Hand-over after the visit to the die-casting group.

They want a six-axis jointed-arm industrial robot, delivered on its own mounting plate. It lifts hot castings out of the die-casting machine and feeds the trim press and the machining centres, three shifts a day. We should plan for 900 a year.

**Work**
- Payload is 125 kg, with its centre of gravity up to 150 mm ahead of the tool face and 100 mm off its axis.
- Reach is at least 2.5 m from the base axis to the wrist centre. Machines stand all round, so there can be no dead sector.
- Speed is at least 90°/s on the three main axes and 140°/s on the wrist axes. Positions repeat within ±0.3 mm.
- Some smaller cells need 400 mm less reach and should share spares.

**Fits to**
- Tool face to ISO 9409-1-160-6-M10.
- Their carriage has four M20 bolts, 940 mm apart one way and 840 mm the other, centred on the base axis.
- Everything that doesn't turn stays within 1.3 x 1.2 m. The carriage takes 1,700 kg of robot and plate.
- Supply is 400 V three-phase, 6 kW on average.

**Surroundings**
- Release-agent spray, oil mist and grit, with air up to 45 °C. They ask for IP64.

**Upkeep**
Their own fitters do the repairs. If a main axis runs past its end at full speed and load, they want to renew small parts, not castings. After a motor or gearbox change, the taught positions must still hold. They have a crane, but no special tools.

**Our side**
We are a foundry and machine shop, and we buy motors and gearboxes. Our gear room cuts straight teeth and splines. It can't cut spiral teeth, and it can't grind the flanks of bevel gears. Large pieces don't fit the tumbler, so their edges are dressed by hand.

**Design reasoning**

**What the load does to each axis**

The payload weighs 125 x 9.81 = 1,226 N. I put the tool face 210 mm ahead of the wrist centre, so the load's centre lies up to 0.374 m from that point.

- A5 carries 1,226 x 0.374 = 0.46 kN m, and about 0.5 with the hand's own weight.
- A3, with a 1.4 m forearm, carries 1,226 x 1.77 = 2.2 kN m of payload. A wrist of about 90 kg adds 1.2, and the rest of the arm about 0.3, so roughly 3.7 kN m.
- A2, with a 1 m link, carries 3.4 kN m of payload. With all the moving weight I estimate up to 8.8 kN m.
- A1 carries no weight, only inertia, estimated at 2,360 kg m² when stretched. At 100°/s that is ½ x 2,360 x 1.745² = 3.6 kJ to stop in a crash.

**Reach, and a forearm in two lengths**

The shoulder stands 410 mm ahead of the base axis. With the 1,000 mm link and the 1,400 mm forearm, the wrist centre reaches 2,810 mm.

A one-piece forearm would be simpler, but the smaller cells want 400 mm less. So a 400 mm extension sits between arm housing and wrist housing, with the same joint at both ends: a 150 mm pilot and twenty M10 on a 202 mm circle. Without it the castings, motors and gearboxes stay the same. The long shafts need other lengths.

**Holding up the shoulder**

A1 and A2 share one cycloidal reducer, 185:1, rated 5.3 kN m and 14 kN m at peak. That is one spare for two axes, apart from the input gear, but 8.8 kN m is too much for it, so A2 needs a counterbalancer.

A coil spring with the same pull curve would store about 12 kJ. At some 145 J per kg of spring steel, that is about 80 kg. A hydraulic cylinder working against a nitrogen accumulator comes to about 37 kg. Its 70 mm bore and 30 mm rod leave 3,142 mm², which at 73 bar pull 22.9 kN. The lever at the shoulder is 198 mm with the link level, so it gives 4.5 kN m and leaves 4.3 to the drive. It also spares the motor holding current, which helps the 6 kW.

If the gas is lost with the arm stretched, a 36 N m brake like that of A1 and A3 would hold only 36 x 185 = 6.7 kN m against 8.8, and the arm could fall on someone. So A2's motor has a 72 N m brake, for which I allow 30 mm more length. It holds 72 x 185 = 13.3 kN m, only 5 % under the reducer's peak, so the motor's maker must still show that no brake exceeds 75 N m. A3 can't have the same motor, because its reducer takes only 7.8 kN m at peak.

**Where the wrist motors go**

Three 10.8 kg motors at the wrist would add 32.4 x 9.81 x 1.4 = 0.45 kN m to A3, past its 3.9 kN m rating, and would stand in the heat. They go behind the elbow, one above another on one plate.

The middle motor turns the A6 shaft directly. The outer two turn concentric tubes for A4 and A5 through 32:48 belts. The forearm's axis lies 45 mm above the elbow, so that A3's 32 mm shaft passes under the 45 mm A4 tube with 6.5 mm between them.

A 20 mm A6 shaft 1.35 m long, held only at its ends, would whirl at about 1,330 rpm, and it runs at 3,000. Bearings at the extension's rear joint cut the longest span to 0.76 m, which lifts that to about 4,200 rpm. The tubes are joined by couplers at the same place.

**Turning two drives out to the hand**

The A4 reducer is hollow, and the shafts of A5 and A6 pass through it. In the root of the fork two mitre pairs turn A5 and A6 outward to belts under side covers. One belt drives the A5 reducer. The other drives a third mitre pair, and through it the A6 reducer behind the tool flange.

Spiral teeth would run more quietly, but we can't cut them. The gears are straight-toothed, in 16MnCr5, and each pair is lapped after hardening. The A6 pairs reach 0.032 m x 314 rad/s = 10 m/s, which is fast for straight teeth.

**Torque and speed against the motors**

| Axis | Needs, standing | Reducer rated | Motor and gearing give | Top speed |
|---|---|---|---|---|
| A1 | inertia only | 5.3 kN m | 36 x 185 = 6.7 kN m | 100°/s |
| A2 | 4.3 kN m | 5.3 | 6.7 | 100°/s |
| A3 | 3.7 kN m | 3.9 | 6.7 | 100°/s |
| A4, A5 | 0.5 kN m | 0.9 | 11 x 73 x 1.5 = 1.2 kN m | 160°/s |
| A6 | 1,226 x 0.1 = 0.12 kN m | 0.5 | 11 x 75 = 0.8 kN m | 240°/s |

At peak torque A1 reaches full speed in 2,360 x 1.745 / 14,000 = 0.3 s. The reducers' own main bearings carry the tilting. A1's are good for 25 kN m, against about 11 standing.

**More than one turn, and then a hard stop**

With no dead sector A1 must pass a full turn. A fixed stop of this width would leave only about 292°. Instead, a lug under the column pushes a loose steel ring round by up to 41° before three pegs hold it. That gives ±185°.

On A1 to A3 each side of the stop lug carries a mild-steel sleeve with a rubber cap. In a crash the sleeve folds and is renewed by one M6 screw. For A1 I count on 60 kN over 61 mm, which is 3.7 kJ.

**Iron behind the shoulder, aluminium ahead of it**

Base and column are ductile iron. They hardly load the drives, and the carriage allows the mass. The castings of link, arm, extension and wrist are A356, because A3 has only about 0.2 kN m to spare and A2 has to lift the link as well. At 900 a year, sand moulds suit all of them, and most are drilled in jigs. The moulds ask for about 2° of draft, about 4 mm of stock on machined faces, and thick places that can be fed.

The long shafts, pulleys and cartridges are C45, made from bar or drawn tube, and splines are hobbed or broached. The drum, the connector box and its frame are laser-cut sheet, with edges brushed by hand. The mounting plate is 30 mm steel. A ring is welded on and then milled flat, so that welding can't spoil the robot's seat.

**Heat, oil and spray**

Bearing seats in aluminium grip until they are about 40 K warmer, which a wrist in 45 °C air may reach. Circlips or screwed retainers therefore back them up. The gear rooms hold oil behind lip seals. The belt covers and the resolver box's lid have gaskets, and the arm is kept 0.1 bar above ambient.

**Leads through the joints**

Power and data enter at a box on the base. A round energy chain inside the drum follows A1's 370°. A hose then runs inside the link and loops over to the arm. A board in the column reads all six resolvers, so one data cable is enough. From the link on, the tool has its own hose. The leads for it aren't drawn yet, and need room in the chain.

**Building and mending it**

Base, A1 reducer, column, A2 reducer and link go up in that order. The arm is built on a bench and hoisted on. The two rear tubes, the extension, the other shafts, the wrist and the empty counterbalancer follow, and the last is charged in place. Eyebolt threads serve the crane.

Each motor comes off by four screws, and the rear belts are changed through the A6 motor's opening. Each axis has a sprung feeler that finds a cone on the next link under a dial gauge. After a drive change the zero is found again, which should keep the taught positions. On A3 and A4 a cone on the reducer's case would be replaced with it. There the cone tops an 8 mm post that stands in the housing and passes through a 9 mm hole in the case's flange, which every spare needs too.

The fork's belt tensioners have a socket for an 8 mm hexagon key, since a plain hole would take a pin spanner. The balancer's crank pin slides into its bores, since a tight one would take a press. Its head and a circlip keep it in. At 26 kN friction holds it with about 0.1 x 26,000 x 0.015 = 39 N m, far more than its roller bearing drags. How the aluminium bores wear is to be tested.

**Check against the brief**

- Payload: met by calculation for the motors and for every reducer but A3's, on A2 with estimated masses. A3's reducer has only 5 % to spare on such masses, so it is to be tested, like the belts, mitre gears and castings.
- Reach: met, 2.81 m against 2.5. All-round work: met, 370°.
- Speed: met, 100°/s against 90 on the main axes and at least 160°/s against 140 on the wrist.
- Repeatability, three-shift duty, 6 kW and 45 °C: to be tested.
- Shorter version: met for castings, motors and gearboxes. Its long shafts are still to be designed, since a plain 20 mm A6 shaft 0.95 m long would whirl at about 2,700 rpm.
- Tool face: met, six M10 on a 160 mm circle. Carriage bolts: met, four M20 at 940 x 840 mm. 400 V: met by the motors; the control cabinet with their drives is not part of this design. The arm's overpressure also takes air at 6 bar, which the brief doesn't list. Can the buyer supply it?
- Floor space: met, 1.18 x 1.08 m within 1.3 x 1.2. Mass: met by estimate, 1,350 kg of 1,700.
- IP64: to be tested on arm, wrist and resolver box. The motors' specification must still name it. Missed on drum and connector box, which only keep splashes off. The box needs welded corners, a gasket and a plate that seals the leads on their way into the drum. The drum then holds only sheathed leads and a sealed reducer, and keeps its drains, so it stays below IP64. Is that enough for the buyer there? How chain and leads wear in the grit is to be tested.
- Overrun: missed while the drive still pushes, otherwise to be tested. At peak drive torque the sleeves see 243, 232 and 327 MPa on A1 to A3, against a nominal yield of 235, so A1's and A2's are marginal and A3's may fold early. A1's ring backs only 25 mm of its sleeve's 32.5 mm height. On A1 the drive adds 14,000 / 0.27 x 0.061 = 3.2 kJ to the 3.6, against 3.7 in the sleeve. The motor's rotor, which spins 185 times as fast, adds more. That share is still to be worked out, and so is the whole energy on A2 and A3. All three axes need stronger sleeves, and A1 a thicker ring, for which the chain clips just above it must sit higher. The ring's three pegs and the castings behind the sleeves must then be checked for the higher force.
- Taught positions after a repair: to be tested.
- No special tools: missed, because the balancer's oil takes a pump, and new bearings on pulleys and mitre gears take a press. Will the buyer accept a hand pump delivered with the robot, and spare pulleys and gears with their bearings fitted?

There are two more weak spots. The A6 mitre pairs need a running test. Only a gauge watches the gas charge. If it is lost, A2's brake still holds the arm, but its reducer then carries up to 8.8 kN m against a rated 5.3. The cylinder therefore needs a pressure switch that stops the robot.

**Still open**

The model below has none of these changes yet.

- Its release waits for the stop sleeves and ring, the sealing of the connector box, the balancer's pressure switch, the tool's leads, and the motors' IP64 and brake limit.
- It also waits for the buyer's answers on the pump, the fitted spares, the drum and the air.

design.py (build123d, millimetres) builds the pieces and their assembly, and ends with product, the parts list, where each made piece names the folder of its shop programs. Its other words: bodies: what moves as one, the first standing still; joins: how the copies of a body hold; joints: a tree, each at 0 in the pose drawn; stops: copies that meet at the end of a range; loops: pins that close a linkage; couples: gears, screws, belts and cables; followers: pushed along until they touch; springs: their two ends; cables: drawn only; order: each copy with the way it comes from, and how far; show: about six seconds of the product at work; stands: false if it is held, hung or bolted down; mounted: what a wall, door or bench holds; pushed: stays until it is moved on; yearly: how many are made in a year; spec: the ratings, loads, sizes and flows of such a product; drives: what moves each axis; tools: tool points with their payload. Part 1 of 6:

FILE: design.py
"""Six-axis jointed-arm robot for 125 kg: foundry version with a 400 mm arm extension, on its carriage plate.

Column, link arm, arm housing, fork and swing housing are drawn from the side: X along the link, Z along the
hinge and out of the robot's right side. Their moulds part square to Z. Round pieces are drawn about Z.
"""

import math
from collections import namedtuple
from functools import cache

from build123d import *


# ---------------------------------------------------------------- axes
PLATE_T, SEAT_T, SKIM = 30, 20, 0.5  # the ring is welded on, and then milled flat
DECK = PLATE_T + SEAT_T - SKIM
SHOULDER = (410, 865)
LINK = 1000
ELBOW_UP = 45
ARM_NOSE, EXTENSION, WRIST = 495, 400, 505
FOREARM = ARM_NOSE + EXTENSION + WRIST
HAND = 210
POSE = {"A1": -78, "A2": -21.5, "A3": 52, "A4": 118, "A5": -90, "A6": 0}
RANGE = {"A1": (-185, 185), "A2": (-40, 93), "A3": (-210, 58), "A4": (-350, 350), "A5": (-120, 120), "A6": (-350, 350)}

# ---------------------------------------------------------------- shop standards
STOCK = 4  # on the machined faces of castings
DRAFT = 2
GASKET_T, GASKET_GAP = 1, 0.8  # free, and as squeezed
LEAD_IN, RUN_OUT = 0.5, 11  # room for the hob behind a spline
PITCH = {3: 0.5, 4: 0.7, 5: 0.8, 6: 1, 8: 1.25, 10: 1.5, 12: 1.75, 14: 2, 16: 2, 20: 2.5, 24: 2}
FINE = 1.5  # pitch of the oil ports, DIN 3852-1
CLEAR = {3: 3.4, 4: 4.5, 5: 5.5, 6: 6.6, 8: 9, 10: 11, 12: 13.5, 16: 17.5, 20: 22}
CAP_HEAD = {4: (7, 3), 5: (8.5, 4), 6: (10, 5), 8: (13, 6), 10: (16, 8), 12: (18, 10), 16: (24, 14)}  # ISO 4762: head, key
BUTTON_HEAD = {3: (5.7, 1.65, 2), 4: (7.6, 2.2, 2.5), 5: (9.5, 2.75, 3), 6: (10.5, 3.3, 4)}  # ISO 7380: head, height, key
HEX_HEAD = {20: (30, 12.5)}  # ISO 4017: flats, height
CLINCH = {4: (5.4, 7.9, 2), 6: (8.7, 11, 4)}  # self-clinching nuts: hole, outside, height
WASHER_M20 = (37, 21, 3)  # ISO 7089: outside, bore, thickness
BEARING_GRIP, SHIM_T = 0.012, 0.5
SPLINE_PLAY = 0.11  # between the flanks on the pitch circle: a sliding fit
EDGE_BREAK, SHEET_BREAK = 0.5, 0.3  # on cut edges that a hand meets, milled or brushed
spigot = lambda d: round(d - 0.05 - d / 3000, 2)  # slides into a bore of d, about H8/f7
warm_seat = lambda d: round(d - d / 2500, 3)  # a bearing's seat in aluminium, which grips until it is 40 K warmer
STRETCHED = 0.975  # a bore in rubber, to the size of what it grips
pressed = lambda d: d + 0.03  # a pin that is pressed into a reamed hole of d

# ---------------------------------------------------------------- bought drive units
# A reducer's case seats on z = 0 and its carrier's face looks up. Rings are (circle, thread, angles), and dowels (diameter, radius, angle).
Reducer = namedtuple("Reducer", "od flange body depth carrier face recess bore case_ring carrier_ring case_dowel carrier_dowel")
Motor = namedtuple("Motor", "square length pilot circle screw flange collar shaft spline rotor")
every = lambda n, start=0: tuple(start + 360 * k / n for k in range(n))
MAIN = Reducer(474, 30, 390, 120, 360, 40, 120, 52, (430, 12, every(24, 7.5)), (270, 16, tuple(a + 12 * k for a in every(3, 30) for k in range(6))), (12, 215, 15), (10, 125, 11.25))
MAIN_THROUGH, MAIN_BACK = (230, 16, every(16)), 110  # bolts through the carrier, and its back below the seat
ELBOW = Reducer(330, 22, 280, 82, 262, 32, 120, 52, (305, 10, every(20, 9)), (232, 12, every(20, 9)), (10, 152.5, 0), (10, 116, 0))
A4_UNIT = Reducer(225, 28, 180, 56, 150, 38, 75, 58, (202, 10, every(20, 9)), (116, 10, every(12, 15)), (8, 101, 180), (6, 58, 0))  # its flange ends the wrist housing
A5_UNIT = Reducer(208, 56, 208, 0, 164, 58, 75, 58, (188, 8, tuple(s * (30 + 24 * k) for s in (1, -1) for k in range(6))), (116, 10, every(12, 15)), (6, 94, 180), (6, 58, 0))
HAND_UNIT = Reducer(164, 50, 164, 0, 126, 52, 50, 36, (146, 6, every(12, 15)), (80, 8, every(12, 15)), (6, 73, 0), (6, 55, 0))
DOWEL_L = {6: 20, 8: 24, 10: 24, 12: 40}  # locating pins, half in each piece
RECESS_DEPTH, SPIGOT = 8, 6
MOTOR_FLOAT = 0.6  # at each end of the loose shaft and coupling of A3; the motors of A1 and A2 have twice that in their sockets
MAIN_RATIO, WRIST_RATIO, HAND_RATIO = 185, 73, 75
MAIN_MOTOR = Motor(190, 300, 180, 215, 12, 16, (40, 8), 58, 30, (112, 150))
SHOULDER_MOTOR = MAIN_MOTOR._replace(length=330)  # that of A2, whose brake holds the arm without the counterbalancer
WRIST_MOTOR = Motor(138, 195, 130, 165, 10, 16, (25, 17), 69, 18, (74, 95))  # IEC flange FF165; its 12 mm holes let it shift

# ---------------------------------------------------------------- carriage plate and base
PLATE_X, PLATE_Y, PLATE_CORNER = (-640, 540), 540, 160
RIM_TUBE, RIM_WALL, RIM_INSET = 50, 3, 10
SEAT_D = (950, 660)
FOOT_R, FOOT_BOLT_R, FOOT_BOLT_GAP, FOOT_PAD = 440, 408, 80, 52
DRUM_R, DRUM_T, DRUM_Z = 365, 2, (85, 448)
BASE_TOP, SHELF_T = 360, 25  # the shelf that carries the cone: thickness
REAR_WALL = 26  # under the connector frame; it feeds the foot behind it
FOOT_PIN = (16, 70)  # two locate the robot on its plate
FRAME_X, FRAME_Y, FRAME_T = (-420, -334), 160, 5
BOX_FACE, BOX_LAP, BOX_Z, BOX_T = -495, 26, (110, 440), 2
TAB_END = -356
# The trailing stop of A1: outside, bore and thickness of the ring; the place, largest radius and width in degrees of its dog
STOP_RING, DOG_ANGLE, DOG_TIP, DOG_SPAN = (496, 361, 25), 187.5, 291, 14
PEG_D, PEG_HEAD = 30, (44, 6)
# A round energy chain carries the leads through the drum. Rubber-lined clips hold its ends, and the leads beyond it
CHAIN_D, BUNDLE_D, BASE_CLIP_R, CLIP_R, CLIP_REACH, CLIP_T = 48, 32, 284, 292, 14, 2
BASE_CLIPS, CHAIN_CLIPS, BUNDLE_CLIPS = (157.5, 112.5), (105, 130), (230, 251, 272)
# A guide that turns with the column parts the chain's upper run from the stop, and a tray carries that run where its fold never comes
GUIDE_R, GUIDE_T, GUIDE_SPAN, GUIDE_HEIGHT, GUIDE_LUGS, GUIDE_SCREW_Z = 303, 2, (-83, 99), (366, 454), (-72, -25, 38, 88), 443
TRAY_R, TRAY_SPAN, TRAY_T, TRAY_TOP, TRAY_NECK, TRAY_LEG = (310, 358), (128, 232), 4, 372, 90, 440

# ---------------------------------------------------------------- rotating column
HUB_Y = BASE_TOP + MAIN.face
WELL_R, WELL_WALL, WELL_FLOOR, WELL_TOP = 174, 10, 435, 680
DISC_R, DISC_Y, DISC_TOP, LIP_Y = 418, 465, 486, 461
RING_R, RING_SEAT, RING_LIP, RING_BACK = 272, 100, 128, -65
FLANGE_D, FLANGE_T, FLANGE_PILOT = 370, 20, 300  # A2 motor flange
RING_RIBS, RING_RIB = (20, 110, 310), (32, 14)  # they feed the seat of that flange from the reducer's: angles, width and height
LID_Z, LID_T = 190, 3
LID = [(-412, 672, 10), (-384, 538, 10), (-78, 538, 10), (-78, 672, 10)]
BOARD, BOARD_AT, BOARD_LIFT = (140, 84, 1.6), (-228, 605), 10
BOARD_INLET, BOARD_PLUGS = (-46, 31), [(x, y) for y in (31, -31) for x in (-16, 12, 40)]  # data lead, and resolvers A1 to A6
RAMP_AT, RAMP_SLOPE, RAMP_TILT = (222, 544, 290), 33, 24  # it aims the hose past the outside of the crank
RAMP_END = RAMP_AT[2] + 46
HOSE_WAY, HOSE_WAY_D = (214, 282), 42
PIVOT, PIVOT_FACE, PIVOT_PIN = (-400, 755), 194, 45
STOP_ANGLE, STOP_ROOM = 80, 2  # the link's stop lug, and the degrees left at each end of an axis
Stop = namedtuple("Stop", "radius lug half outside bore length")  # the lug's length and half width, and the sleeve's sizes
A1_STOP, A2_STOP, A3_STOP = Stop(270, 64, 19, 32.5, 28, 92), Stop(282, 62, 19, 32.5, 28, 65), Stop(190, 46, 16, 22, 18, 34)
SLEEVE_FLOOR, CAP_T, CAP_PLUG, CAP_HOLE = 5, 5, 6, 8
A1_NOSE_Y, A1_NOSE_TIP = 406, 389
LIFT_AT, LIFT_PAD = (115, 300), 522  # M20 threads for two eyebolts
# Each axis is zeroed by a feeler in a cartridge on one link
FEELER_D, FEELER_REACH, DATUM_GAP, CARTRIDGE_SHANK, DATUM_SHANK, STUD_H = 4, 25, 27, 12, (6, 10), 3
A1_MARK, A2_MARK, A3_MARK, A4_MARK, A5_MARK, A6_MARK = (377, 160), (250, 54), (152.5, 198), 106, 99, (92, 30)  # radius, and angle or tilt
LINK_GAUGE_Z, A4_GAUGE_X = 190, -310
POST_D, POST_WAY = 8, 9  # the datum posts of A3 and A4 stand in the housings, and pass through the flanges of the reducers
HOSE_D, TOOL_HOSE_D, COLLAR, GROMMET_D = 56, 36, (64, 21), 50

# ---------------------------------------------------------------- link arm
LINK_HUB, LINK_INNER, LINK_PARTING = RING_SEAT + MAIN.face, 168, 188
LINK_HUB_R, LINK_HEAD_R = 187, 153
HEAD_FACE, HEAD_FLOOR, HEAD_RIM = 170, 204, 246
LINK_TOP, LINK_SLOPE, LINK_WALL = 400, 0.115, 13
LINK_ROWS = [(-80, 186, 50), (100, 190, 52), (280, 174, 60), (460, 158, 64), (640, 145, 64), (820, 138, 62), (985, 146, 60)]  # x, half width, corner
# A bulkhead behind each open end keeps the box square when A1 twists it, and the walls thicken towards the openings
FOOT_WEB, MOUTH_WEB, MOUTH_LIP = (124, 140), (738, 758), 786
LINK_CELLS = [  # x, wall and height of the floor, in the three rooms that the bulkheads leave
    [(-90, 15, 202), (FOOT_WEB[0] - 6, 15, 202), (FOOT_WEB[0], 21, 208)],
    [(FOOT_WEB[1], 20, 204), (FOOT_WEB[1] + 6, 14, 198), (280, 12, 181), (460, 12, 181), (640, 13, 183), (MOUTH_WEB[0] - 6, 18, 190), (MOUTH_WEB[0], 24, 196)],
    [(MOUTH_WEB[1], 30, 204), (MOUTH_WEB[1] + 6, 26, 200), (820, 26, HEAD_FLOOR), (936, 22, HEAD_FLOOR)],
]
LINK_HOSE = (0, 320)  # where the hose is clamped to the first bulkhead, with 460 mm free between this clamp and the column's
FOOT_SPOKES, HEAD_SPOKES, SPOKE_W = every(3), (40, 130, 230, 320), 30  # they feed each hub's spigot from its bolt ring
PATCH_X, PATCH, PATCH_T = 535, 116, 3
CRANK, CRANK_PIN, CRANK_SLOT, CRANK_FACE = (-25, 203), 30, (220, 272), 296
LOAD_BOSSES = [(x, y) for x in (282, 364) for y in (-30, 30)]

# ---------------------------------------------------------------- arm housing and wrist drives
MOTOR_FACE, ARM_REAR = -195, -180
ARM_ROWS = [(-160, 228, 98, 26), (-5, 194, 98, 26), (150, 160, 98, 28), (310, 128, 98, 36), (468, 106, 96, 72)]  # x, half height, half width, corner
ARM_WALL, ARM_RIM, ARM_RIM_R = 10, (297, 100, 42), 4
BARREL_R, BARREL_FACE, A3_MOTOR_FACE = 172, HEAD_FACE - ELBOW.face, -115
BARREL_WALL = (13, 20)  # it thickens towards the rim, from which it is fed
NOSE_D, NOSE_PILOT, NOSE_RING = 228, 150, (202, 10, every(20, 9))
CLAMP_R, CLAMP_ANGLE, CLAMP_FACE = 257, 14, BARREL_FACE
CLAMP, CLAMP_T, CLAMP_SCREWS = 84, 24, 60
A3_STOP_Z = 152
SIDE_BOSS, RIB_TOP, LUG_HALF = (196, 52), 120, 30  # radius and angle of the boss beside the rib; half the lifting lug's width
TYPE_PLATE, TYPE_PLATE_AT = (26, 96, 1), (350, 72, 100)
BELT_PITCH, BELT_W, BELT_LAND, BELT_TOOTH = 5, 20, 0.6, (3.5, 2.5, 1.2)  # AT5; its tooth at root and tip, and its height
SMALL_TEETH, LARGE_TEETH, PULLEY_W, DISC_T, DISC_D, SPACER_L = 32, 48, 22, 2, 58, 27
FORK_DISC_D, FORK_SPACER_L = 82, 14.4
MOTOR_SPACING = 162
BOSS_X, BOSS_BORE, BOSS_CORE = (-118, -84), 74, (30, 13)  # bearing boss in the arm; half width and corner of its core, which leaves an even wall
WEB_POSTS = ((120, 146), (-190, -120))  # across the arm; they feed the boss's web from the barrel's rim
RETAINER, RETAINER_RING = (100, 76, 4), (106, 6, every(4, 45))  # square, bore, thickness
STEADY_X = -81  # the front bearing of the A5 pulley
A6_SPLINE, A5_SPLINE, A4_SPLINE = 18, 30, 43  # teeth of module 1
A5_BORE, A4_BORE, SPLINE_L, END_FLOAT = 23, 36, 26, 0.5
A4_SPAN, A5_SPAN, A6_SPAN = (-70, 1000), (-98, 1096), (-125, 1229.5)  # between the floors of their splined sockets
COUPLER_X, A4_COUPLER_L, A5_COUPLER_L = 465, 128, 74  # where the long shafts have their middle bearings

# ---------------------------------------------------------------- extension and wrist
TUBE_D, NECK_D, EXTENSION_FLANGE = 225, 174, 18
WRIST_HOUSING = 127
FORK_REAR, FORK_FRONT, FORK_FLOOR, FORK_ROOM = -340, -180, -312, 146
FORK_GAP, BELT_FLOOR, FORK_RIM, COVER_TOP = 100, 112, 128, 162
FORK_ROOT = -256  # the centre of both arms' rear ends, before they lean in to their rims
COVER_R, COVER_RIM = (74, 86), 17  # at its rear and its front
A5_APEX, A6_APEX = -250, -225
MITRE_MODULE, MITRE_TEETH, MITRE_FACE, MITRE_BACK, MITRE_RECESS = 4, 16, 12, 40, (46, 28.5)
CARTRIDGE_D, CARTRIDGE_FLANGE, CARTRIDGE_RING = 75, (108, 5.5), (96, 6, every(4, 45))
CARTRIDGE_GAP = 1  # between a cartridge's end and the back of its gear
CARTRIDGE_SEAL, CARTRIDGE_GROOVE = (70, 2.5), (71, 105.5, 108.9)  # O-ring, and its groove's diameter and ends
A5_BUFFER_AT, A5_BUFFER_SPAN, A5_BUFFER_W, A5_BUFFER_H, A5_BUFFER_FACE = 50, (26, 68), 48, 38, (29.7, 35)  # its face: height at the screw, and slope
BELT_Z, ECCENTRIC, IDLER_Y = 123, 7, 12.7  # the tensioner's throw, and its roller's place when slack
SWING_R, SWING_HALF, SWING_NOSE = 113, 98, 193
HAND_SEAT = 135
TOOL_D, TOOL_T, TOOL_CIRCLE, TOOL_RECESS = 200, 16, 160, (100, 8)  # ISO 9409-1-160-6-M10
BAND_X, BAND_W, BAND_T, BAND_GAP, BAND_EAR, BAND_TOP = 840, 45, 6, 6, 150, 212
HOLDER, HOLDER_W, HOLDER_UP, HOLDER_FOOT, HOLDER_SCREWS = 52, 26, 32, (92, 10), 76

# ---------------------------------------------------------------- counterbalancer, X from its rear pivot
BALANCER_Z = 246
TUBE_X, CYLINDER_D, PISTON_D, ROD_D = (112, 400), 82, 70, 30  # bore and rod
BLOCK_L, BLOCK_HALF, BLOCK_TOP, GLAND_T = 54, 48, 172, 12
TUBE_SEAT, TUBE_ENDS, BLOCK_BORE = 80, (100, 414), 72  # the tube reaches on through both welds
PORT_X, ACCUMULATOR_UP, ACCUMULATOR = 426, 136, (176, 270)
ROD_REACH, PISTON_L, EYE_R, EYE_W, EYE_NECK = 456, 48, 36, 44, 68
GUARD_W, GUARD_T, GUARD_TOP = 40, 4, 238
BELLOWS_FOLDS, BELLOWS_R, CUFF_L, CLIP_W, SEAL_T = 12, (24, 43), 10, 7, 1.5
BELLOWS_VENTS = (39, 4, (150, 210))  # it breathes through its front wall, under the rod: circle, diameter, angles

# bore, outside, width
B3005, B3205, B6005, B6906, B6908, B6912, B6915 = (25, 47, 16), (25, 52, 20.6), (25, 47, 12), (30, 47, 9), (40, 62, 12), (60, 85, 13), (75, 105, 16)
B5006, B6808, NEEDLES, SPACER_RING = (30, 55, 34), (40, 52, 7), (20, 26, 16), (25, 30, 32)
SEAL20, SEAL30, SEAL40, SEAL75 = (20, 35, 7), (30, 40, 7), (40, 62, 7), (75, 105, 10)  # DIN 3760
PULL_DOWEL = (6, 24, 4, 6)  # ISO 8735: diameter and length, its thread and how deep
BORE_CLIP = {62: (65, 2, 7.3), 105: (107.2, 2.5, 5.5)}  # DIN 472, and a light snap ring: groove, thickness, lug

# ================================================================ features
ADD, CUT = Mode.ADD, Mode.SUBTRACT
WAYS = {"+X": ((1, 0, 0), (0, 1, 0)), "-X": ((-1, 0, 0), (0, 1, 0)), "+Y": ((0, 1, 0), (1, 0, 0)), "-Y": ((0, -1, 0), (1, 0, 0)), "+Z": ((0, 0, 1), (1, 0, 0)), "-Z": ((0, 0, -1), (1, 0, 0))}


def facing(way, x=0, y=0, z=0):
    """A work plane through a point that looks along an axis."""
    return Plane((x, y, z), x_dir=WAYS[way][1], z_dir=WAYS[way][0])


def polar(radius, angle, about=(0, 0)):
    return about[0] + radius * math.cos(math.radians(angle)), about[1] + radius * math.sin(math.radians(angle))


def ring(pattern):
    return [polar(pattern[0] / 2, angle) for angle in pattern[2]]


def grid(u, v):
    return [(-u, -v), (u, -v), (u, v), (-u, v)]


def box(u0, u1, v0, v1, radius=0):
    return [(u0, v0, radius), (u1, v0, radius), (u1, v1, radius), (u0, v1, radius)]


def outline(corners):
    """A sketch through corners (x, y), or (x, y, radius) where they are rounded."""
    if sum(a[0] * b[1] - a[1] * b[0] for a, b in zip(corners, [*corners[1:], corners[0]])) < 0:
        corners = corners[::-1]  # counter-clockwise, so that a drafted pad rises on the right side
    points, runs = [Vector(c[0], c[1]) for c in corners], []
    for k, (corner, p) in enumerate(zip(corners, points)):
        back, on = (points[k - 1] - p).normalized(), (points[(k + 1) % len(points)] - p).normalized()
        half, radius = math.radians(back.get_angle(on)) / 2, corner[2] if len(corner) > 2 else 0
        leg = radius / math.tan(half) if radius else 0
        runs.append((p + back * leg, p + (back + on).normalized() * radius * (1 / math.sin(half) - 1), p + on * leg) if radius else (p, None, p))
    edges = []
    for (start, middle, end), (following, _, _) in zip(runs, runs[1:] + runs[:1]):
        if middle is not None:
            edges.append(Edge.make_three_point_arc(start, middle, end))
        if (following - end).length > 1e-6:
            edges.append(Edge.make_line(end, following))
    face = Face(Wire(edges))
    return face if face.normal_at().Z > 0 else -face


def pad(corners, z0, z1, on=Plane.XY, mode=ADD, draft=0):
    """Extrudes an outline from z0 to z1 over a work plane."""
    extrude(on.offset(z0) * outline(corners), amount=abs(z1 - z0), dir=on.z_dir * math.copysign(1, z1 - z0), taper=draft, mode=mode)


def spin(corners, on=Plane.XY, mode=ADD):
    """Revolves a half section of (radius, height) about a work plane's normal."""
    revolve(on * (Plane.XZ * outline(corners)), Axis(on.origin, on.z_dir), mode=mode)


def rod(d, z0, z1, on=Plane.XY, mode=ADD):
    spin(box(0, d / 2, z0, z1), on, mode)


def boss(d, z0, z1, on=Plane.XY, edge=3):
    """A cast boss, d across at z1, that widens towards z0."""
    spin([(0, z0), (d / 2 + abs(z1 - z0) * math.tan(math.radians(DRAFT)), z0), (d / 2, z1, edge), (0, z1)], on)


def rows(sections, ruled=False):
    """Lofts along X through (x, corners) with corners in Y and Z."""
    loft([facing("+X", x) * outline(corners) for x, corners in sections], ruled=ruled)


def section(middle, half, z0, parting, z1, low, high, lean=DRAFT):
    """A box section that is widest at the parting, with corner radii below and above it."""
    a, b = (half - abs(z - parting) * math.tan(math.radians(lean)) for z in (z0, z1))
    return [(middle - a, z0, low), (middle + a, z0, low), (middle + half, parting), (middle + b, z1, high), (middle - b, z1, high), (middle - half, parting)]


@cache
def slab(corners, z0, z1, edge):
    """A cast body over an outline on the parting, drafted both ways and with rounded edges."""
    with BuildPart() as body:
        for z in (z0, z1):
            pad(corners, 0, z, draft=DRAFT)
        if edge:
            fillet(body.edges().group_by(Axis.Z)[0] + body.edges().group_by(Axis.Z)[-1], edge)
    return body.part


def beside(angle, along, left):
    """A point so far along a radius, and so far to the left of it."""
    return polar(left, angle + 90, polar(along, angle))


def lug(angle, inner, outer, thick):
    """The outline of a lug along a radius."""
    return [(*beside(angle, u, v), r) for u, v, r in box(inner, outer, -thick / 2, thick / 2, 3)]


# Each sleeve of a stop lies along a chord of the stop's circle, whose middle is toe degrees from the lug. Lug and ear are square to that chord.
LEAN = math.tan(math.radians(DRAFT))
stop_span = lambda stop: stop.length + CAP_T
toe = lambda stop: math.degrees((stop.lug + stop_span(stop)) / 2 / stop.radius)


def stop_lug(stop, angle, height):
    """The outline of a stop lug at its root, which lies so far from the sleeves."""
    return [(*beside(angle + side * toe(stop), stop.radius + u * stop.half, side * (height * LEAN - stop_span(stop) / 2)), 3) for u, side in grid(1, 1)]


def stop_ear(stop, angle, side, height, corners):
    """The root of the ear that a lug meets at that angle, from corners (outward, behind its face, radius)."""
    return [(*beside(angle + side * toe(stop), stop.radius + u, side * (stop_span(stop) / 2 - height * LEAN + v)), r) for u, v, r in corners]


def flanks(stop, angle, root, z, on=Plane.XY):
    """Work planes at z on both drafted sides of a stop lug."""
    sides = [(beside(angle + side * toe(stop), stop.radius, -side * stop_span(stop) / 2), angle + side * toe(stop), side) for side in (-1, 1)]
    return [Plane(on.location * Plane((*at, z), x_dir=polar(1, chord), z_dir=(*polar(side, chord + 90), math.copysign(LEAN, z - root))).location) for at, chord, side in sides]


# What is machined. A work plane lies on the finished face and looks out of the metal.
Holes = namedtuple("Holes", "on spots d depth tap sink ream pitch point", defaults=(0, None, False, 0, 140))  # tap: length of thread; sink: (d, depth) of a counterbore; point: the drill's angle
Seat = namedtuple("Seat", "on d depth core fit above island", defaults=(0, False, STOCK + 1, 0))  # a round face or bore; core: the hole that is there
Flat = namedtuple("Flat", "on u v above", defaults=(STOCK + 1,))  # a face, from and to along both axes of its plane
Groove = namedtuple("Groove", "on d width")  # for a circlip in a bore, from its plane down
Lead = namedtuple("Lead", "on d depth")  # a cone of 30 degrees that leads a seal into a bore
Rim = namedtuple("Rim", "on size all_round", defaults=(EDGE_BREAK, True))  # a chamfer round the widest face on its plane, or along its longest edge
pitch_of = lambda h: h.pitch or PITCH[h.d]


def tapped(on, spots, d, length):
    return Holes(on, spots, d, length + 3 * PITCH[d], length)


def reamed(on, spots, d, depth):
    return Holes(on, spots, d, depth, ream=True)


def port(on, d, depth, length):
    return Holes(on, [(0, 0)], d, depth, length, pitch=FINE)


def dowel_hole(on, dowel, facing_it=False):
    """A blind hole for half of a dowel; the piece that faces it has its angle the other way round."""
    d, radius, angle = dowel
    return reamed(on, [polar(radius, -angle if facing_it else angle)], d, DOWEL_L[d] / 2 + 1)


def gauge_hole(on, depth):
    return reamed(on, [(0, 0)], CARTRIDGE_SHANK, depth)


def datum_hole(on, spot):
    return reamed(on, [spot], DATUM_SHANK[0], DATUM_SHANK[1] + 2)


def buffer_holes(planes):
    return [tapped(on, [(0, 0)], 6, 14) for on in planes]


def clip_groove(on, d, depth):
    """The groove of a circlip that bears on a bearing's ring so deep in its bore."""
    groove_d, thickness, _ = BORE_CLIP[d]
    return Groove(on.offset(thickness + 0.15 - depth), groove_d, thickness + 0.15)


def clear(on, spots, d, depth, sink=0):
    return Holes(on, spots, CLEAR[d], depth, sink=(CAP_HEAD[d][0] + 2, sink) if sink else None)


def hole_section(h):
    core = h.d - pitch_of(h) if h.tap else h.d
    wall = [(h.d / 2, -h.tap), (core / 2, -h.tap)] if 0 < h.tap < h.depth else []
    end = (core if wall else h.d) / 2
    mouth = [(h.sink[0] / 2, STOCK), (h.sink[0] / 2, -h.sink[1]), (h.d / 2, -h.sink[1])] if h.sink else [(h.d / 2, 1)]
    return [(0, mouth[0][1]), *mouth, *wall, (end, -h.depth), (0, -h.depth - core / 2 / math.tan(math.radians(h.point / 2)))]


def seat_section(s):
    r, inner = s.d / 2, s.island / 2
    return [(inner, s.above), (inner, -s.depth), (r, -s.depth), *([(r, -LEAD_IN), (r + LEAD_IN, 0), (r + LEAD_IN, s.above)] if s.fit and not inner else [(r, s.above)])]


def rim_edges(among, rim):
    """The edges of a rim, among the faces of a piece."""
    level = [f for f in among.filter_by(GeomType.PLANE) if rim.on.contains(f.center(), 0.001) and f.normal_at().dot(rim.on.z_dir) > 0.999]
    border = max((f.outer_wire() for f in level), key=lambda wire: wire.length).edges()
    return border if rim.all_round else border.sort_by(SortBy.LENGTH)[-1:]


def bevel(rim, lands):
    """What its chamfer takes off a cast rim. Lands gives the outlines of the rim's face at any inset."""
    depth = 2
    with BuildPart() as waste:
        for corners in lands(rim.size - 2 * depth):
            pad(corners, -depth, rim.size, rim.on)
        for corners in lands(rim.size - depth):
            pad(corners, -depth, depth, rim.on, CUT, draft=45)
    return waste.part


def machine(cuts):
    """Cuts faces, seats, chamfers and holes into the part that is being built."""
    for c in cuts:
        if isinstance(c, Flat):
            pad(box(*c.u, *c.v, 10), 0, c.above, c.on, CUT)
        elif isinstance(c, Seat):
            spin(seat_section(c), c.on, CUT)
        elif isinstance(c, Rim):
            chamfer(rim_edges(faces(), c), c.size)
        elif isinstance(c, Groove):
            rod(c.d, -c.width, 0, c.on, CUT)
        elif isinstance(c, Lead):
            spin([(0, 0), (c.d / 2 + c.depth * math.tan(math.radians(30)), 0), (c.d / 2, -c.depth), (0, -c.depth)], c.on, CUT)
        else:
            tool = Solid.revolve(Plane.XZ * outline(hole_section(c)), 360, Axis.Z)
            add([c.on.location * Pos(*spot) * tool for spot in c.spots], mode=CUT)


def threads(cuts):
    """The tapped holes of a bought unit."""
    return [{"male": False, "d": h.d, "pitch": pitch_of(h), "from": h.on.from_local_coords((*s, 0)), "to": h.on.from_local_coords((*s, -h.tap))} for h in cuts if isinstance(h, Holes) and h.tap for s in h.spots]


def heads(frame, holes, up=0):
    """Where the screws of a group of holes bear."""
    return [frame * holes.on.location * Pos(*spot, up - (holes.sink[1] if holes.sink else 0)) for spot in holes.spots]


def steps(start, *runs):
    """A turned contour of (radius, z) from runs of (diameter, up to z); its ends are chamfered by turned()."""
    points = []
    for d, z in runs:
        points += [(d / 2, start), (d / 2, z)]
        start = z
    return points


def chamfered(contour, sign):
    """Breaks the ends and the outer corners of a contour; sign is 1 outside and -1 in a bore."""
    (r0, z0), (r1, z1), c = contour[0], contour[-1], LEAD_IN
    points = [(r0 - sign * c, z0), (r0, z0 + c)] if contour[1][0] == r0 else [(r0, z0)]
    for (ra, za), (r, z), (rb, zb) in zip(contour, contour[1:], contour[2:]):
        if za == z and r == rb and sign * (r - ra) > 2 * c:
            points += [(r - sign * c, z), (r, z + c)]
        elif zb == z and r == ra and sign * (r - rb) > 2 * c and z - za > 2 * c:
            points += [(r, z - c), (r - sign * c, z)]
        else:
            points.append((r, z))
    return points + [(r1, z1 - c), (r1 - sign * c, z1)]


Turned = namedtuple("Turned", "outside inside grooves undercuts", defaults=(None, (), ()))  # grooves outside and undercuts inside: (diameter, from, to)


def turned(shape, on=Plane.XY):
    """Revolves a turned piece, and cuts its bore and its grooves."""
    (_, z0), (_, z1) = shape.outside[0], shape.outside[-1]
    spin([(0, z0), *chamfered(shape.outside, 1), (0, z1)], on)
    if shape.inside:
        spin([(0, shape.inside[0][1]), *bore_contour(shape), (0, shape.inside[-1][1])], on, CUT)
    for d, start, end in shape.grooves:
        spin(box(d / 2, d / 2 + 8, start, end), on, CUT)
    for d, start, end in shape.undercuts:
        rod(d, start, end, on, CUT)


def bore_contour(shape):
    """A bore with its lead-ins; a blind end has none."""
    points = chamfered(shape.inside, -1)
    if shape.inside[0][1] > shape.outside[0][1]:
        points[:2] = [shape.inside[0]]
    if shape.inside[-1][1] < shape.outside[-1][1]:
        points[-2:] = [shape.inside[-1]]
    return points


def half_tooth(teeth, module, radius, backlash):
    """Half the angle that an involute tooth takes at a radius, when it is thinned by the backlash."""
    involute = lambda a: math.tan(a) - a
    base = module * teeth / 2 * math.cos(math.radians(20))
    return (math.pi / 2 - backlash / module) / teeth + involute(math.radians(20)) - involute(math.acos(min(base / radius, 1)))


def toothed(teeth, module, radii, backlash, first=0):
    """The outline of a wheel with its first tooth so far from +X, its flanks through the radii from root to tip."""
    flank = [(r, math.degrees(half_tooth(teeth, module, r, backlash))) for r in radii]
    return [polar(r, middle + a) for middle in every(teeth, first) for r, a in [(r, -a) for r, a in flank] + flank[::-1]]


def spline(teeth):
    return toothed(teeth, 1, [teeth / 2 + h for h in (-1.25, -0.4, 0.3, 1)], 0)


def spline_bore(teeth):
    return toothed(teeth, 1, [teeth / 2 + h for h in (-0.9, -0.4, 0.3, 1.15)], -SPLINE_PLAY)


def cut_teeth(shape, over, z0, z1):
    """Leaves only a toothed outline between z0 and z1."""
    extrude(Plane.XY.offset(z0) * Face(Wire.make_circle(over / 2), [outline(shape).outer_wire()]), amount=z1 - z0, dir=(0, 0, 1), mode=CUT)


# ================================================================ base
FOOT_PADS = [side * angle for angle in (30, 90, 142) for side in (1, -1)]
FOOT_BOLTS = [polar(side * FOOT_BOLT_GAP / 2, a + 90, polar(FOOT_BOLT_R, a)) for a in FOOT_PADS for side in (-1, 1)]
FOOT_HOLES = Holes(facing("+Z", z=FOOT_PAD + 2), FOOT_BOLTS, CLEAR[20], FOOT_PAD + 3, sink=(46, 2))
BASE_REDUCER = facing("+Z", z=BASE_TOP)
FRAME_FOOT = tapped(facing("+Z", z=DRUM_Z[0]), [(FRAME_X[0] + 22, y) for y in (-110, 110)], 8, 18)
FOOT_PIN_SPOTS = [(0, side * FOOT_BOLT_R) for side in (-1, 1)]
A1_DATUM = reamed(FRAME_FOOT.on, [polar(*A1_MARK)], 12, 20)
BASE_CLIP_HOLES = Holes(FRAME_FOOT.on, ring((2 * BASE_CLIP_R, 8, BASE_CLIPS)), 8, SHELF_T + 1, SHELF_T + 1)
BASE_CUTS = [
    Seat(facing("-Z"), 2 * FOOT_R + 60, 0, core=690),
    Seat(BASE_REDUCER, 500, 0, core=370),
    Seat(BASE_REDUCER, MAIN.body, 42, core=MAIN.body - 3 * STOCK, fit=True),
    tapped(BASE_REDUCER, ring(MAIN.case_ring), 12, 26),
    Seat(FRAME_FOOT.on, 2 * DRUM_R + 60, 0, above=24, island=2 * (DRUM_R - DRUM_T) - 0.6),
    Flat(FRAME_FOOT.on, (-445, -DRUM_R - 1), (-FRAME_Y - 30, FRAME_Y + 30)),
    *[Flat(FRAME_FOOT.on, (-DRUM_R - 10, -344), side) for side in ((-FRAME_Y - 30, 36 - FRAME_Y), (FRAME_Y - 36, FRAME_Y + 30))],
    FRAME_FOOT,
    FOOT_HOLES,
    reamed(facing("-Z"), FOOT_PIN_SPOTS, FOOT_PIN[0], FOOT_PIN[1] - DECK + 3)._replace(point=118),
    dowel_hole(BASE_REDUCER, MAIN.case_dowel),
    A1_DATUM,
    BASE_CLIP_HOLES,
]
BASE_DRAINS = Holes(facing("+Z", z=DRUM_Z[0]), ring((2 * BASE_CLIP_R, 6, every(8, 22.5))), CLEAR[6], SHELF_T + 1)  # also hold it on the machine
BASE_POCKET = box(FRAME_X[0] - 12 + REAR_WALL, -300, -FRAME_Y, FRAME_Y, 16)
BASE_ROOM = [(361, -STOCK), (356, DRUM_Z[0] - SHELF_T, 12), (238, DRUM_Z[0] - SHELF_T, 16), (233, 314, 10), (MAIN.body / 2 - STOCK, 326), (MAIN.body / 2 - STOCK - 1, BASE_TOP + STOCK)]


@cache
def base_skin():
    seat, top = DRUM_Z[0], BASE_TOP + STOCK
    with BuildPart() as base:
        spin([(FOOT_R, -STOCK), (FOOT_R - 2, 20, 6), (378, 26, 12), (375, seat + STOCK, 2), (368, seat + STOCK), (367, seat + 18, 3), (349, seat + 18, 3), (347, seat, 6), (252, seat, 14),
              (243, top, 4), (0, top), (0, -STOCK)])
        for angle in FOOT_PADS:
            pad(box(364, FOOT_R + 2, -72, 72, 14), -STOCK, FOOT_PAD + 2, Plane.XY.rotated((0, 0, angle)), draft=DRAFT)
        pad([(FRAME_X[0] - 12, -FRAME_Y - 14, 14), (-318, -FRAME_Y - 14), (-362, -60), (-362, 60), (-318, FRAME_Y + 14), (FRAME_X[0] - 12, FRAME_Y + 14, 14)], -STOCK, seat + STOCK, draft=DRAFT)
    return base.part


@cache
def base_room():
    with BuildPart() as room:
        spin([(0, -40), (BASE_ROOM[0][0] - 3, -40), *BASE_ROOM, (BASE_ROOM[-1][0] - 3, BASE_TOP + 40), (0, BASE_TOP + 40)])
        for z in (-30, DRUM_Z[0] - SHELF_T):
            pad(BASE_POCKET, -STOCK, z, draft=DRAFT)
    return room.part


def make_base_frame():
    with BuildPart() as base:
        add(base_skin())
        add(base_room(), mode=CUT)
        machine([BASE_DRAINS, *BASE_CUTS])
    return base.part


# ================================================================ rotating column
HUB_BAND = (118, 152)  # bears on the carrier
HUB, WELL = facing("-Y", y=HUB_Y), facing("+Y", y=WELL_FLOOR)
RING, RING_REAR = facing("+Z", *SHOULDER, RING_SEAT), facing("-Z", *SHOULDER, RING_BACK)
LID_FACE, PIVOT_BOSS = facing("+Z", z=LID_Z), facing("+Z", *PIVOT, PIVOT_FACE)
RAMP_LEAN = math.tan(math.radians(RAMP_TILT))
RAMP = Plane(RAMP_AT, x_dir=polar(1, -RAMP_SLOPE), z_dir=(*polar(1, 90 - RAMP_SLOPE), RAMP_LEAN))
EARS = [90 + STOP_ANGLE - end - side * STOP_ROOM for side, end in zip((1, -1), RANGE["A2"][::-1])]  # where the link's lug stands when it meets them, from +X
A2_STOP_Z, EAR_TOP = LINK_INNER - 18, LINK_INNER - 3
UPRIGHT = facing("+Y")
on_disc = lambda x, y, height: facing("+Y", x, height, -y)
A1_GAUGE, RING_BOSS = on_disc(*polar(*A1_MARK), DISC_TOP), facing("+Z", *polar(288, -36, SHOULDER), 106)
A2_DATUM = datum_hole(facing("+Z", *SHOULDER, RING_LIP), polar(A2_MARK[0], 90 + A2_MARK[1]))
motor_ring = lambda motor: (motor.circle, motor.screw, every(4, 45))
COLUMN_HUB_HOLES = clear(WELL, ring(MAIN.carrier_ring), 16, WELL_FLOOR - HUB_Y + 1, sink=17)
A1_MOTOR_HOLES = tapped(WELL, ring(motor_ring(MAIN_MOTOR)), 12, 22)
FLANGE_RING = (335, 10, every(8, 22.5))
LID_HOLES = tapped(LID_FACE, [(-398, 662), (-245, 662), (-89, 662), (-376, 548), (-245, 548), (-89, 548)], 5, 12)
LID_OPENING = [(-367, 557, 12), (-166, 557), (-154, 550), (-100, 550, 5), (-100, 660, 5), (-154, 660), (-166, 653), (-388, 653, 12)]  # wider behind the plug
CLAMP_SPOTS = grid(CLAMP_SCREWS / 2, CLAMP_SCREWS / 2)
RAMP_HOLES = tapped(RAMP, CLAMP_SPOTS, 6, 15)
A1_NOSE = flanks(A1_STOP, DOG_ANGLE - 180, DISC_Y + 5, A1_NOSE_Y, UPRIGHT)  # opposite the dog when A1 is at zero
GUIDE_SEATS = [Plane((*polar(GUIDE_R, angle), GUIDE_SCREW_Z), x_dir=polar(1, angle + 90), z_dir=polar(1, angle)) for angle in GUIDE_LUGS]
RISER, WELL_WAY = facing("-Y", -322, DISC_Y + 4), facing("-X", -WELL_R - 4, BOARD_AT[1])  # cable ways into and out of the resolver box
WELL_DRAIN = Holes(facing("+Z", y=WELL_FLOOR + 8, z=WELL_R + 4), [(0, 0)], CLEAR[6], 16)
COLUMN_CUTS = [
    Seat(HUB.offset(SPIGOT), 140, 0, core=50, above=HUB_Y - SPIGOT - A1_NOSE_TIP + STOCK + 1),
    Seat(HUB, MAIN.recess + 40, 0, above=SPIGOT + STOCK + 1, island=spigot(MAIN.recess), fit=True),
    Seat(HUB, 2 * HUB_BAND[1] + 8, 0, island=2 * HUB_BAND[0] - 8),
    Seat(RISER, GROMMET_D + 12, 0, above=8),
    Seat(RISER, GROMMET_D, 34),
    Seat(WELL, 230, 0, core=60),
    *[Seat(WELL.shift_origin(WELL.from_local_coords(spot)), 50, 0) for spot in A1_MOTOR_HOLES.spots],
    Seat(WELL, MAIN_MOTOR.pilot, 6, core=60, fit=True, above=0.5),
    A1_MOTOR_HOLES,
    Seat(RING, MAIN.od + 4, 0, core=370, above=RING_LIP - RING_SEAT + 2),
    Seat(RING, MAIN.body, 42, core=MAIN.body - 3 * STOCK, fit=True),
    tapped(RING, ring(MAIN.case_ring), 12, 26),
    Seat(PIVOT_BOSS, 120, 0, core=30),
    Seat(PIVOT_BOSS, PIVOT_PIN, 90, core=PIVOT_PIN - 2 * STOCK - 1, fit=True),
    Flat(LID_FACE, (-440, -50), (534, 700)),
    LID_HOLES,
    Seat(RING_REAR, FLANGE_D + 20, 0, core=280),
    Seat(RING_REAR, FLANGE_PILOT, 32, core=FLANGE_PILOT - 3 * STOCK, fit=True),
    tapped(RING_REAR, ring(FLANGE_RING), 10, 18),
    Seat(facing("-Y", HOSE_WAY[0], DISC_Y + 2, HOSE_WAY[1]), HOSE_WAY_D, 102, above=6),
    RAMP_HOLES,
]
LEAD_CLIP = tapped(on_disc(-40, -396, DISC_TOP), [(0, 0)], 8, 16)
COLUMN_DRILLED = [
    gauge_hole(A1_GAUGE, DISC_TOP - DISC_Y),
    A2_DATUM,
    dowel_hole(HUB, MAIN.carrier_dowel, True),
    dowel_hole(RING, MAIN.case_dowel),
    *buffer_holes(A1_NOSE),
    *[tapped(Plane(UPRIGHT.location * on.location), [(0, 0)], 5, 12) for on in GUIDE_SEATS],
    tapped(UPRIGHT.offset(LIFT_PAD), [(LIFT_AT[0], side * LIFT_AT[1]) for side in (-1, 1)], 20, 32)._replace(point=118),
    LEAD_CLIP,
]
# Bosses under the disc carry the clips. Their holes also hold it on the machine, and set screws close them above
CLIP_BOSSES = {428: CHAIN_CLIPS, DISC_Y - 5: (*BUNDLE_CLIPS, 30, 46, 80)}
DISC_HOLES = [Holes(facing("-Y", y=y), [polar(CLIP_R, -angle) for angle in angles], 8, DISC_Y + 20 - y, 18) for y, angles in CLIP_BOSSES.items()]
DISC_PLUGS = Holes(UPRIGHT.offset(497), [polar(CLIP_R, angle) for angles in CLIP_BOSSES.values() for angle in angles], 8, 24, 14)
NECK = ((60, 476), (408, 476, 20), (520, 612), (410, 865), (190, 965, 40), (140, 840, 150), (140, 670), (60, 660))
NECK_BACK = -60
REAR_BOX = ((-362, 478), (-50, 478), (-50, 686, 14), (-432, 686, 14), (-398, 522, 30))
TOWER = ((-424, 660), (-322, 660), (-376, 770), (-436, 750))
# A strip under the disc, level with its lip, takes the jaws of the vise. A tongue feeds it from the lifting pad
VISE_STRIP = [(-205, -342, 6), (50, -342, 6), (60, -310, 6), (150, -310, 6), (160, -342, 6), (205, -342, 6), (135, -378, 6), (-135, -378, 6)]


def hose_ramp():
    """The block on the disc that carries the hose clamp."""
    low, high = (beside(-RAMP_SLOPE, u, 24) for u in (56, -56))
    crest = [(RAMP_AT[0] + x, RAMP_AT[1] + y, 8) for x, y in (low, high)]
    with BuildPart() as ramp:
        pad([(crest[1][0] - 50, 474), (crest[0][0] + 4, 474), *crest], 0, RAMP_END, draft=1.2)
        pad(box(-120, 120, -120, 120), 0, 60, RAMP, CUT)
        rod(2 * DISC_R - 8, DISC_Y, WELL_TOP, UPRIGHT, Mode.INTERSECT)
    return ramp.part


@cache
def column_skin():
    shoulder = facing("+Z", *SHOULDER)
    with BuildPart() as column:
        foot = HUB_Y - STOCK
        spin([(0, foot - SPIGOT), (MAIN.recess / 2 + STOCK, foot - SPIGOT + 1), (MAIN.recess / 2 + STOCK + 1, HUB_Y + 2), (HUB_BAND[0] - 4, HUB_Y + 2), (HUB_BAND[0], foot),
              (HUB_BAND[1], foot), (HUB_BAND[1] + 4, HUB_Y + 2), (WELL_R, HUB_Y + 2, 3), (WELL_R + 4, DISC_Y - 7, 12), (330, DISC_Y + 3), (DISC_R, DISC_Y + 3, 6), (DISC_R, DISC_TOP, 10),
              (338, DISC_TOP, 10), (318, 496, 14), (WELL_R, 500, 16), (WELL_R, WELL_TOP - 2, 6), (0, WELL_TOP + 4)], facing("+Y"))
        spin([(0, RING_BACK - STOCK), (FLANGE_D / 2 + 2, RING_BACK - STOCK, 3), (FLANGE_D / 2 + 6, RING_BACK + 8, 6), (RING_R - 4, RING_BACK + 16, 40), (RING_R + 2, 0), (RING_R - 3, RING_LIP, 12), (0, RING_LIP)], shoulder)
        pad(stop_lug(A1_STOP, DOG_ANGLE - 180, DISC_Y + 5 - A1_NOSE_Y), DISC_Y + 5, A1_NOSE_TIP, UPRIGHT, draft=DRAFT)
        for angle in GUIDE_LUGS:
            revolve(UPRIGHT.rotated((0, angle - 2, 0)) * (Plane.XZ * outline([(GUIDE_R - 24, DISC_Y + 6), (GUIDE_R - 20, GUIDE_SCREW_Z - 10, 3), (GUIDE_R, GUIDE_SCREW_Z - 10, 3), (GUIDE_R, DISC_Y + 6)])), Axis.Y, 4)
        for holes in DISC_HOLES:
            for spot in holes.spots:
                boss(24, holes.on.origin.Y - DISC_Y - 6, 0, holes.on.shift_origin(holes.on.from_local_coords(spot)), 2)
        pad([(26, -150), (190, -90), (190, -306, 12), (40, -346, 30)], DISC_TOP - 4, LIFT_PAD, UPRIGHT, draft=20)  # lifting pad
        boss(56, DISC_TOP, LIFT_PAD, on_disc(*LIFT_AT, 0))  # its fellow
        revolve(UPRIGHT.rotated((0, -103, 0)) * (Plane.XZ * outline([(392, DISC_Y + 6), (394, LIP_Y, 3), (DISC_R - 3, LIP_Y, 3), (DISC_R - 1, DISC_Y + 9)])), Axis.Y, 26)  # lip under the rim
        pad(VISE_STRIP, DISC_Y + 5, LIP_Y, UPRIGHT, draft=DRAFT)
        add(slab(NECK, NECK_BACK, 112, 14))
        add(slab(REAR_BOX, -112, LID_Z + STOCK, 3))
        add(slab(TOWER, -30, 180, 6))
        for z in (-36, PIVOT_FACE + STOCK):
            boss(92, 0, z, facing("+Z", *PIVOT))
        pad([(92, 590), (102, 577), (228, 668), (218, 681)], 100, 130, draft=DRAFT)  # rib from the well to the ring
        for angle, side in zip(EARS, (-1, 1)):
            add(Pos(*SHOULDER) * slab(tuple(stop_ear(A2_STOP, angle, side, A2_STOP_Z, ((-36, 0, 0), (30, 0, 8), (14, 46, 12), (-54, 62, 0)))), -12, EAR_TOP, 0))
        for z in (-20, RING_BOSS.origin.Z):
            boss(44, 0, z, facing("+Z", RING_BOSS.origin.X, RING_BOSS.origin.Y), 6)
        add(hose_ramp())
    return column.part

@cache
def column_room():
    with BuildPart() as room:
        pad([(-350, 496, 10), (-96, 506, 10), (-96, 674, 10), (-416, 674, 10), (-386, 530, 20)], -100, LID_Z - 14)  # resolver box
        rod(2 * WELL_R - 1, 480, WELL_TOP, facing("+Y"), CUT)
        rod(GROMMET_D + 16, -12, 0, WELL_WAY, CUT)
        pad([(-410, 660), (-350, 660), (-362, 704, 8), (-416, 704, 8)], -16, 164)  # inside the balancer's tower
        pad([(166, 492, 6), (254, 492, 6), (254, 520, 6), (194, 558, 6)], 90, RAMP_AT[2] - 44)  # under the hose clamp
        pad(box(66, 220, 480, 506, 8), 180, LIFT_AT[1] - 36)  # and under the lifting pad
        r = WELL_R - WELL_WALL
        spin([(0, HUB_Y - 40), (30, HUB_Y - 40), (30, WELL_FLOOR + STOCK), (r, WELL_FLOOR + STOCK, 3), (r, WELL_TOP + 40), (0, WELL_TOP + 40)], facing("+Y"))
        bore, back = MAIN.body / 2 - STOCK, FLANGE_PILOT / 2 - STOCK
        spin([(0, RING_BACK - 30), (back, RING_BACK - 30), (back, RING_BACK + 26, 4), (RING_R - 13, RING_BACK + 29, 30), (RING_R - 13, 60, 12), (bore, 66, 3), (bore, RING_SEAT + STOCK),
              (MAIN.od / 2 - 2, RING_SEAT + STOCK), (MAIN.od / 2 - 1, RING_LIP + 30), (0, RING_LIP + 30)], facing("+Z", *SHOULDER))
        (wide, high), wall, floor = RING_RIB, RING_R - 13, RING_BACK + 28
        for angle in RING_RIBS:
            across = Plane(SHOULDER, x_dir=polar(1, angle), z_dir=polar(1, angle - 90))
            pad([(back + 12, RING_BACK), (back + 24, floor + high, 6), (wall - high, floor + high, 26), (wall - high, RING_SEAT - 20), (RING_R, RING_SEAT - 20), (RING_R, RING_BACK)], -wide / 2, wide / 2, across, CUT)
        pad([(178, 496, 10), (400, 492, 10), (478, 590, 6), (380, 590, 60), (260, 636, 90), (170, 730, 8)], -48, 100)  # inside the neck
        pad(box(100, 200, 530, 640, 16), -44, 60)
        pad([(340, 528, 8), (404, 524, 8), (436, 564, 6), (346, 560, 8)], 60, 150)  # window under the ring
        pad(LID_OPENING, 156, LID_Z + 30)
        rod(GROMMET_D, -24, 8, WELL_WAY)
        rod(GROMMET_D - 2 * STOCK, -60, 40, RISER)
        rod(PIVOT_PIN - 2 * STOCK - 1, -60, PIVOT_FACE + 30, facing("+Z", *PIVOT))
    return room.part


def make_rotating_column():
    with BuildPart() as column:
        add(column_skin())
        add(column_room(), mode=CUT)
        machine([*COLUMN_CUTS, COLUMN_HUB_HOLES, *COLUMN_DRILLED, *DISC_HOLES, DISC_PLUGS, WELL_DRAIN])
    return column.part


# ================================================================ link arm
link_top = lambda x: LINK_TOP - LINK_SLOPE * x
PATCH_FACE = Plane((PATCH_X, 0, link_top(PATCH_X)), x_dir=(1, 0, -LINK_SLOPE), z_dir=(LINK_SLOPE, 0, 1))
LINK_FOOT, LINK_HEAD = facing("-Z", z=LINK_HUB), facing("-Z", LINK, 0, HEAD_FACE)
A2_LUG = flanks(A2_STOP, STOP_ANGLE, LINK_INNER + 2, A2_STOP_Z)
LINK_CLAMP = facing("-X", FOOT_WEB[0], *LINK_HOSE)
LINK_WINDOWS = [(box(-62, 62, 210, 274, 30), MOUTH_WEB), *((box(y - 30, y + 30, 224, 284, 28), FOOT_WEB) for y in (-90, 90))]  # for both hoses, and for the core
CRANK_BACKING = [(-100, 162), (70, 162, 60), (FOOT_WEB[0] + 2, 172), (FOOT_WEB[0] + 2, 200), (-100, 200)]  # the wall is thicker where the crank pulls
A3_EARS = [CLAMP_ANGLE - 90 - end - side * STOP_ROOM for side, end in zip((1, -1), RANGE["A3"][::-1])]  # where the arm's lug stands when it meets them
A2_GAUGE, A3_GAUGE = facing("+Z", *polar(*A2_MARK), LINK_GAUGE_Z), facing("+Z", *polar(*A3_MARK, (LINK, 0)), LINK_GAUGE_Z)
LINK_HEAD_HOLES = clear(facing("+Z", LINK, 0, HEAD_FLOOR), ring(ELBOW.carrier_ring), 12, HEAD_FLOOR - HEAD_FACE + 1, sink=12)
CRANK_BOSS = facing("+Z", *CRANK, CRANK_FACE)
CRANK_SEAT = Seat(CRANK_BOSS.offset(3), 42, 3, above=40)
LINK_CUTS = [
    Seat(LINK_FOOT.offset(SPIGOT), 140, 0, core=100),
    Seat(LINK_FOOT, 2 * LINK_HUB_R + 10, 0, above=SPIGOT + STOCK + 1, island=spigot(MAIN.recess), fit=True),
    tapped(LINK_FOOT, ring(MAIN_THROUGH), 16, 34),
    Seat(LINK_HEAD.offset(SPIGOT), 140, 0, core=100),
    Seat(LINK_HEAD, 2 * LINK_HEAD_R + 16, 0, above=SPIGOT + STOCK + 1, island=spigot(ELBOW.recess), fit=True),
    dowel_hole(LINK_FOOT, MAIN.carrier_dowel, True),
    dowel_hole(LINK_HEAD, ELBOW.carrier_dowel, True),
    *buffer_holes(A2_LUG),
    Holes(LINK_CLAMP, CLAMP_SPOTS, 6, FOOT_WEB[1] - FOOT_WEB[0] + 1, FOOT_WEB[1] - FOOT_WEB[0] + 1),
    Seat(A2_GAUGE, 24, 0, above=12),
    Seat(A3_GAUGE, 24, 0, above=18),
    *[gauge_hole(on, LINK_GAUGE_Z - LINK_INNER + 1) for on in (A2_GAUGE, A3_GAUGE)],
    Seat(facing("-Z", *CRANK, LINK_INNER + 4), 50, 0, above=36),
    LINK_HEAD_HOLES,
    CRANK_SEAT,
    *[Holes(facing("+Z", x, y, link_top(x) + 6), [(0, 0)], 8, 21, 17, sink=(18, 1)) for x, y in LOAD_BOSSES],
    Rim(LINK_FOOT),
    Rim(LINK_HEAD, all_round=False),
]
PIN_BORE = Holes(CRANK_BOSS, [(0, 0)], CRANK_PIN, CRANK_FACE - LINK_INNER, ream=True)  # through both lugs in one pass
# Drains, which also hold it on the machine
LINK_DRAINS = [Holes(facing("-Z", z=z), spots, CLEAR[6], 26) for z, spots in ((177, [polar(152, a) for a in (140, 180, 220)]), (LINK_INNER, [(PATCH_X + u, v) for u, v in grid(30, 30)]), (182, [(LINK - 24, 0), (LINK + 24, 0)]))]


@cache
def link_skin():
    head = facing("+Z", LINK)
    with BuildPart() as link:
        rows([(x, section(0, half, LINK_INNER, LINK_PARTING, link_top(x), 12, corner, 4)) for x, half, corner in LINK_ROWS])
        side = Plane.XZ
        pad([(-6, 410), (-22, 300, 200), (-70, LINK_PARTING + 2), (-70, 150), (-120, 150), (-120, 410)], -220, 220, side, CUT)  # the open foot
        pad([(756, 330), (812, 276, 160), (900, HEAD_RIM - 1, 200), (1020, HEAD_RIM - 1), (1020, 330)], -220, 220, side, CUT)  # the mouth
        for on, face, r in ((Plane.XY, LINK_HUB, LINK_HUB_R), (head, HEAD_FACE, LINK_HEAD_R)):
            spin([(0, face - SPIGOT - STOCK), (MAIN.recess / 2 + STOCK, face - SPIGOT - STOCK), (MAIN.recess / 2 + STOCK + 1, face - STOCK), (r - 2, face - STOCK, 2), (r, LINK_PARTING), (0, LINK_PARTING)], on)
        spin([(0, LINK_PARTING), (LINK_HUB_R, LINK_PARTING), (LINK_HUB_R - 4, LINK_PARTING + 3), (152, LINK_PARTING + 3), (142, LINK_PARTING + 12, 8), (0, LINK_PARTING + 12)])
        for on, inner, outer, z in ((Plane.XY, 0, 46, 184), (Plane.XY, 70, 98, 184), (Plane.XY, 133, 172, 177), (head, 0, 46, 182), (head, 70, 98, 182)):  # pockets in the hubs
            spin([(inner and inner - 1, LINK_HUB - 20), (outer + 1, LINK_HUB - 20), (outer - 1, z, 6), (inner and inner + 1, z, inner and 6)], on, CUT)
        for on, face, angles in ((Plane.XY, LINK_HUB, FOOT_SPOKES), (head, HEAD_FACE, HEAD_SPOKES)):
            for angle in angles:
                pad(lug(angle, 62, 106, SPOKE_W), LINK_PARTING - 1, face - STOCK, on, draft=DRAFT)
        spin([(0, LINK_PARTING), (LINK_HEAD_R, LINK_PARTING), (LINK_HEAD_R - 3, HEAD_RIM, 5), (0, HEAD_RIM)], head)
        for z in (LINK_INNER + 1, CRANK_FACE + 3):  # crank of the counterbalancer
            pad([(CRANK[0] - 50, CRANK[1] + 50, 48), (CRANK[0] - 50, CRANK[1] - 50, 48), (90, CRANK[1] - 50), (90, 176), (CRANK[0] + 22, CRANK[1] + 50, 48)], LINK_PARTING, z, draft=DRAFT)
        for z in (LINK_INNER, LINK_PARTING + 12):  # stop plate, with the lug of A2 under it
            pad([(-20, 170), (176, 170), *((*beside(STOP_ANGLE, A2_STOP.radius + 24, v), 12) for v in (-50, 44)), (-20, 240)], LINK_PARTING, z, draft=DRAFT)
        pad(stop_lug(A2_STOP, STOP_ANGLE, LINK_INNER + 2 - A2_STOP_Z), LINK_INNER + 2, A2_STOP_Z - 17, draft=DRAFT)
        x, y = polar(*A2_MARK)
        for z in (LINK_INNER + 1, LINK_GAUGE_Z + 2):  # ear for the zeroing cartridge
            pad([(x - 30, 170), (x + 36, 170), (x + 12, y + 17, 12), (x - 30, y + 22)], LINK_PARTING, z, draft=DRAFT)
        for angle, side in zip(A3_EARS, (-1, 1)):
            pad(stop_ear(A3_STOP, angle, side, LINK_INNER + 2 - A3_STOP_Z, box(-15, 18, 0, 52, 3)), LINK_INNER + 2, A3_STOP_Z - 11, head, draft=DRAFT)
        for x, y in LOAD_BOSSES:
            boss(26, link_top(x) - 8, link_top(x) + 6, facing("+Z", x, y))
        pad(box(-PATCH / 2 - 3, PATCH / 2 + 3, -PATCH / 2 - 3, PATCH / 2 + 3, 12), 2, -PATCH_T, PATCH_FACE, CUT, draft=12)
    return link.part
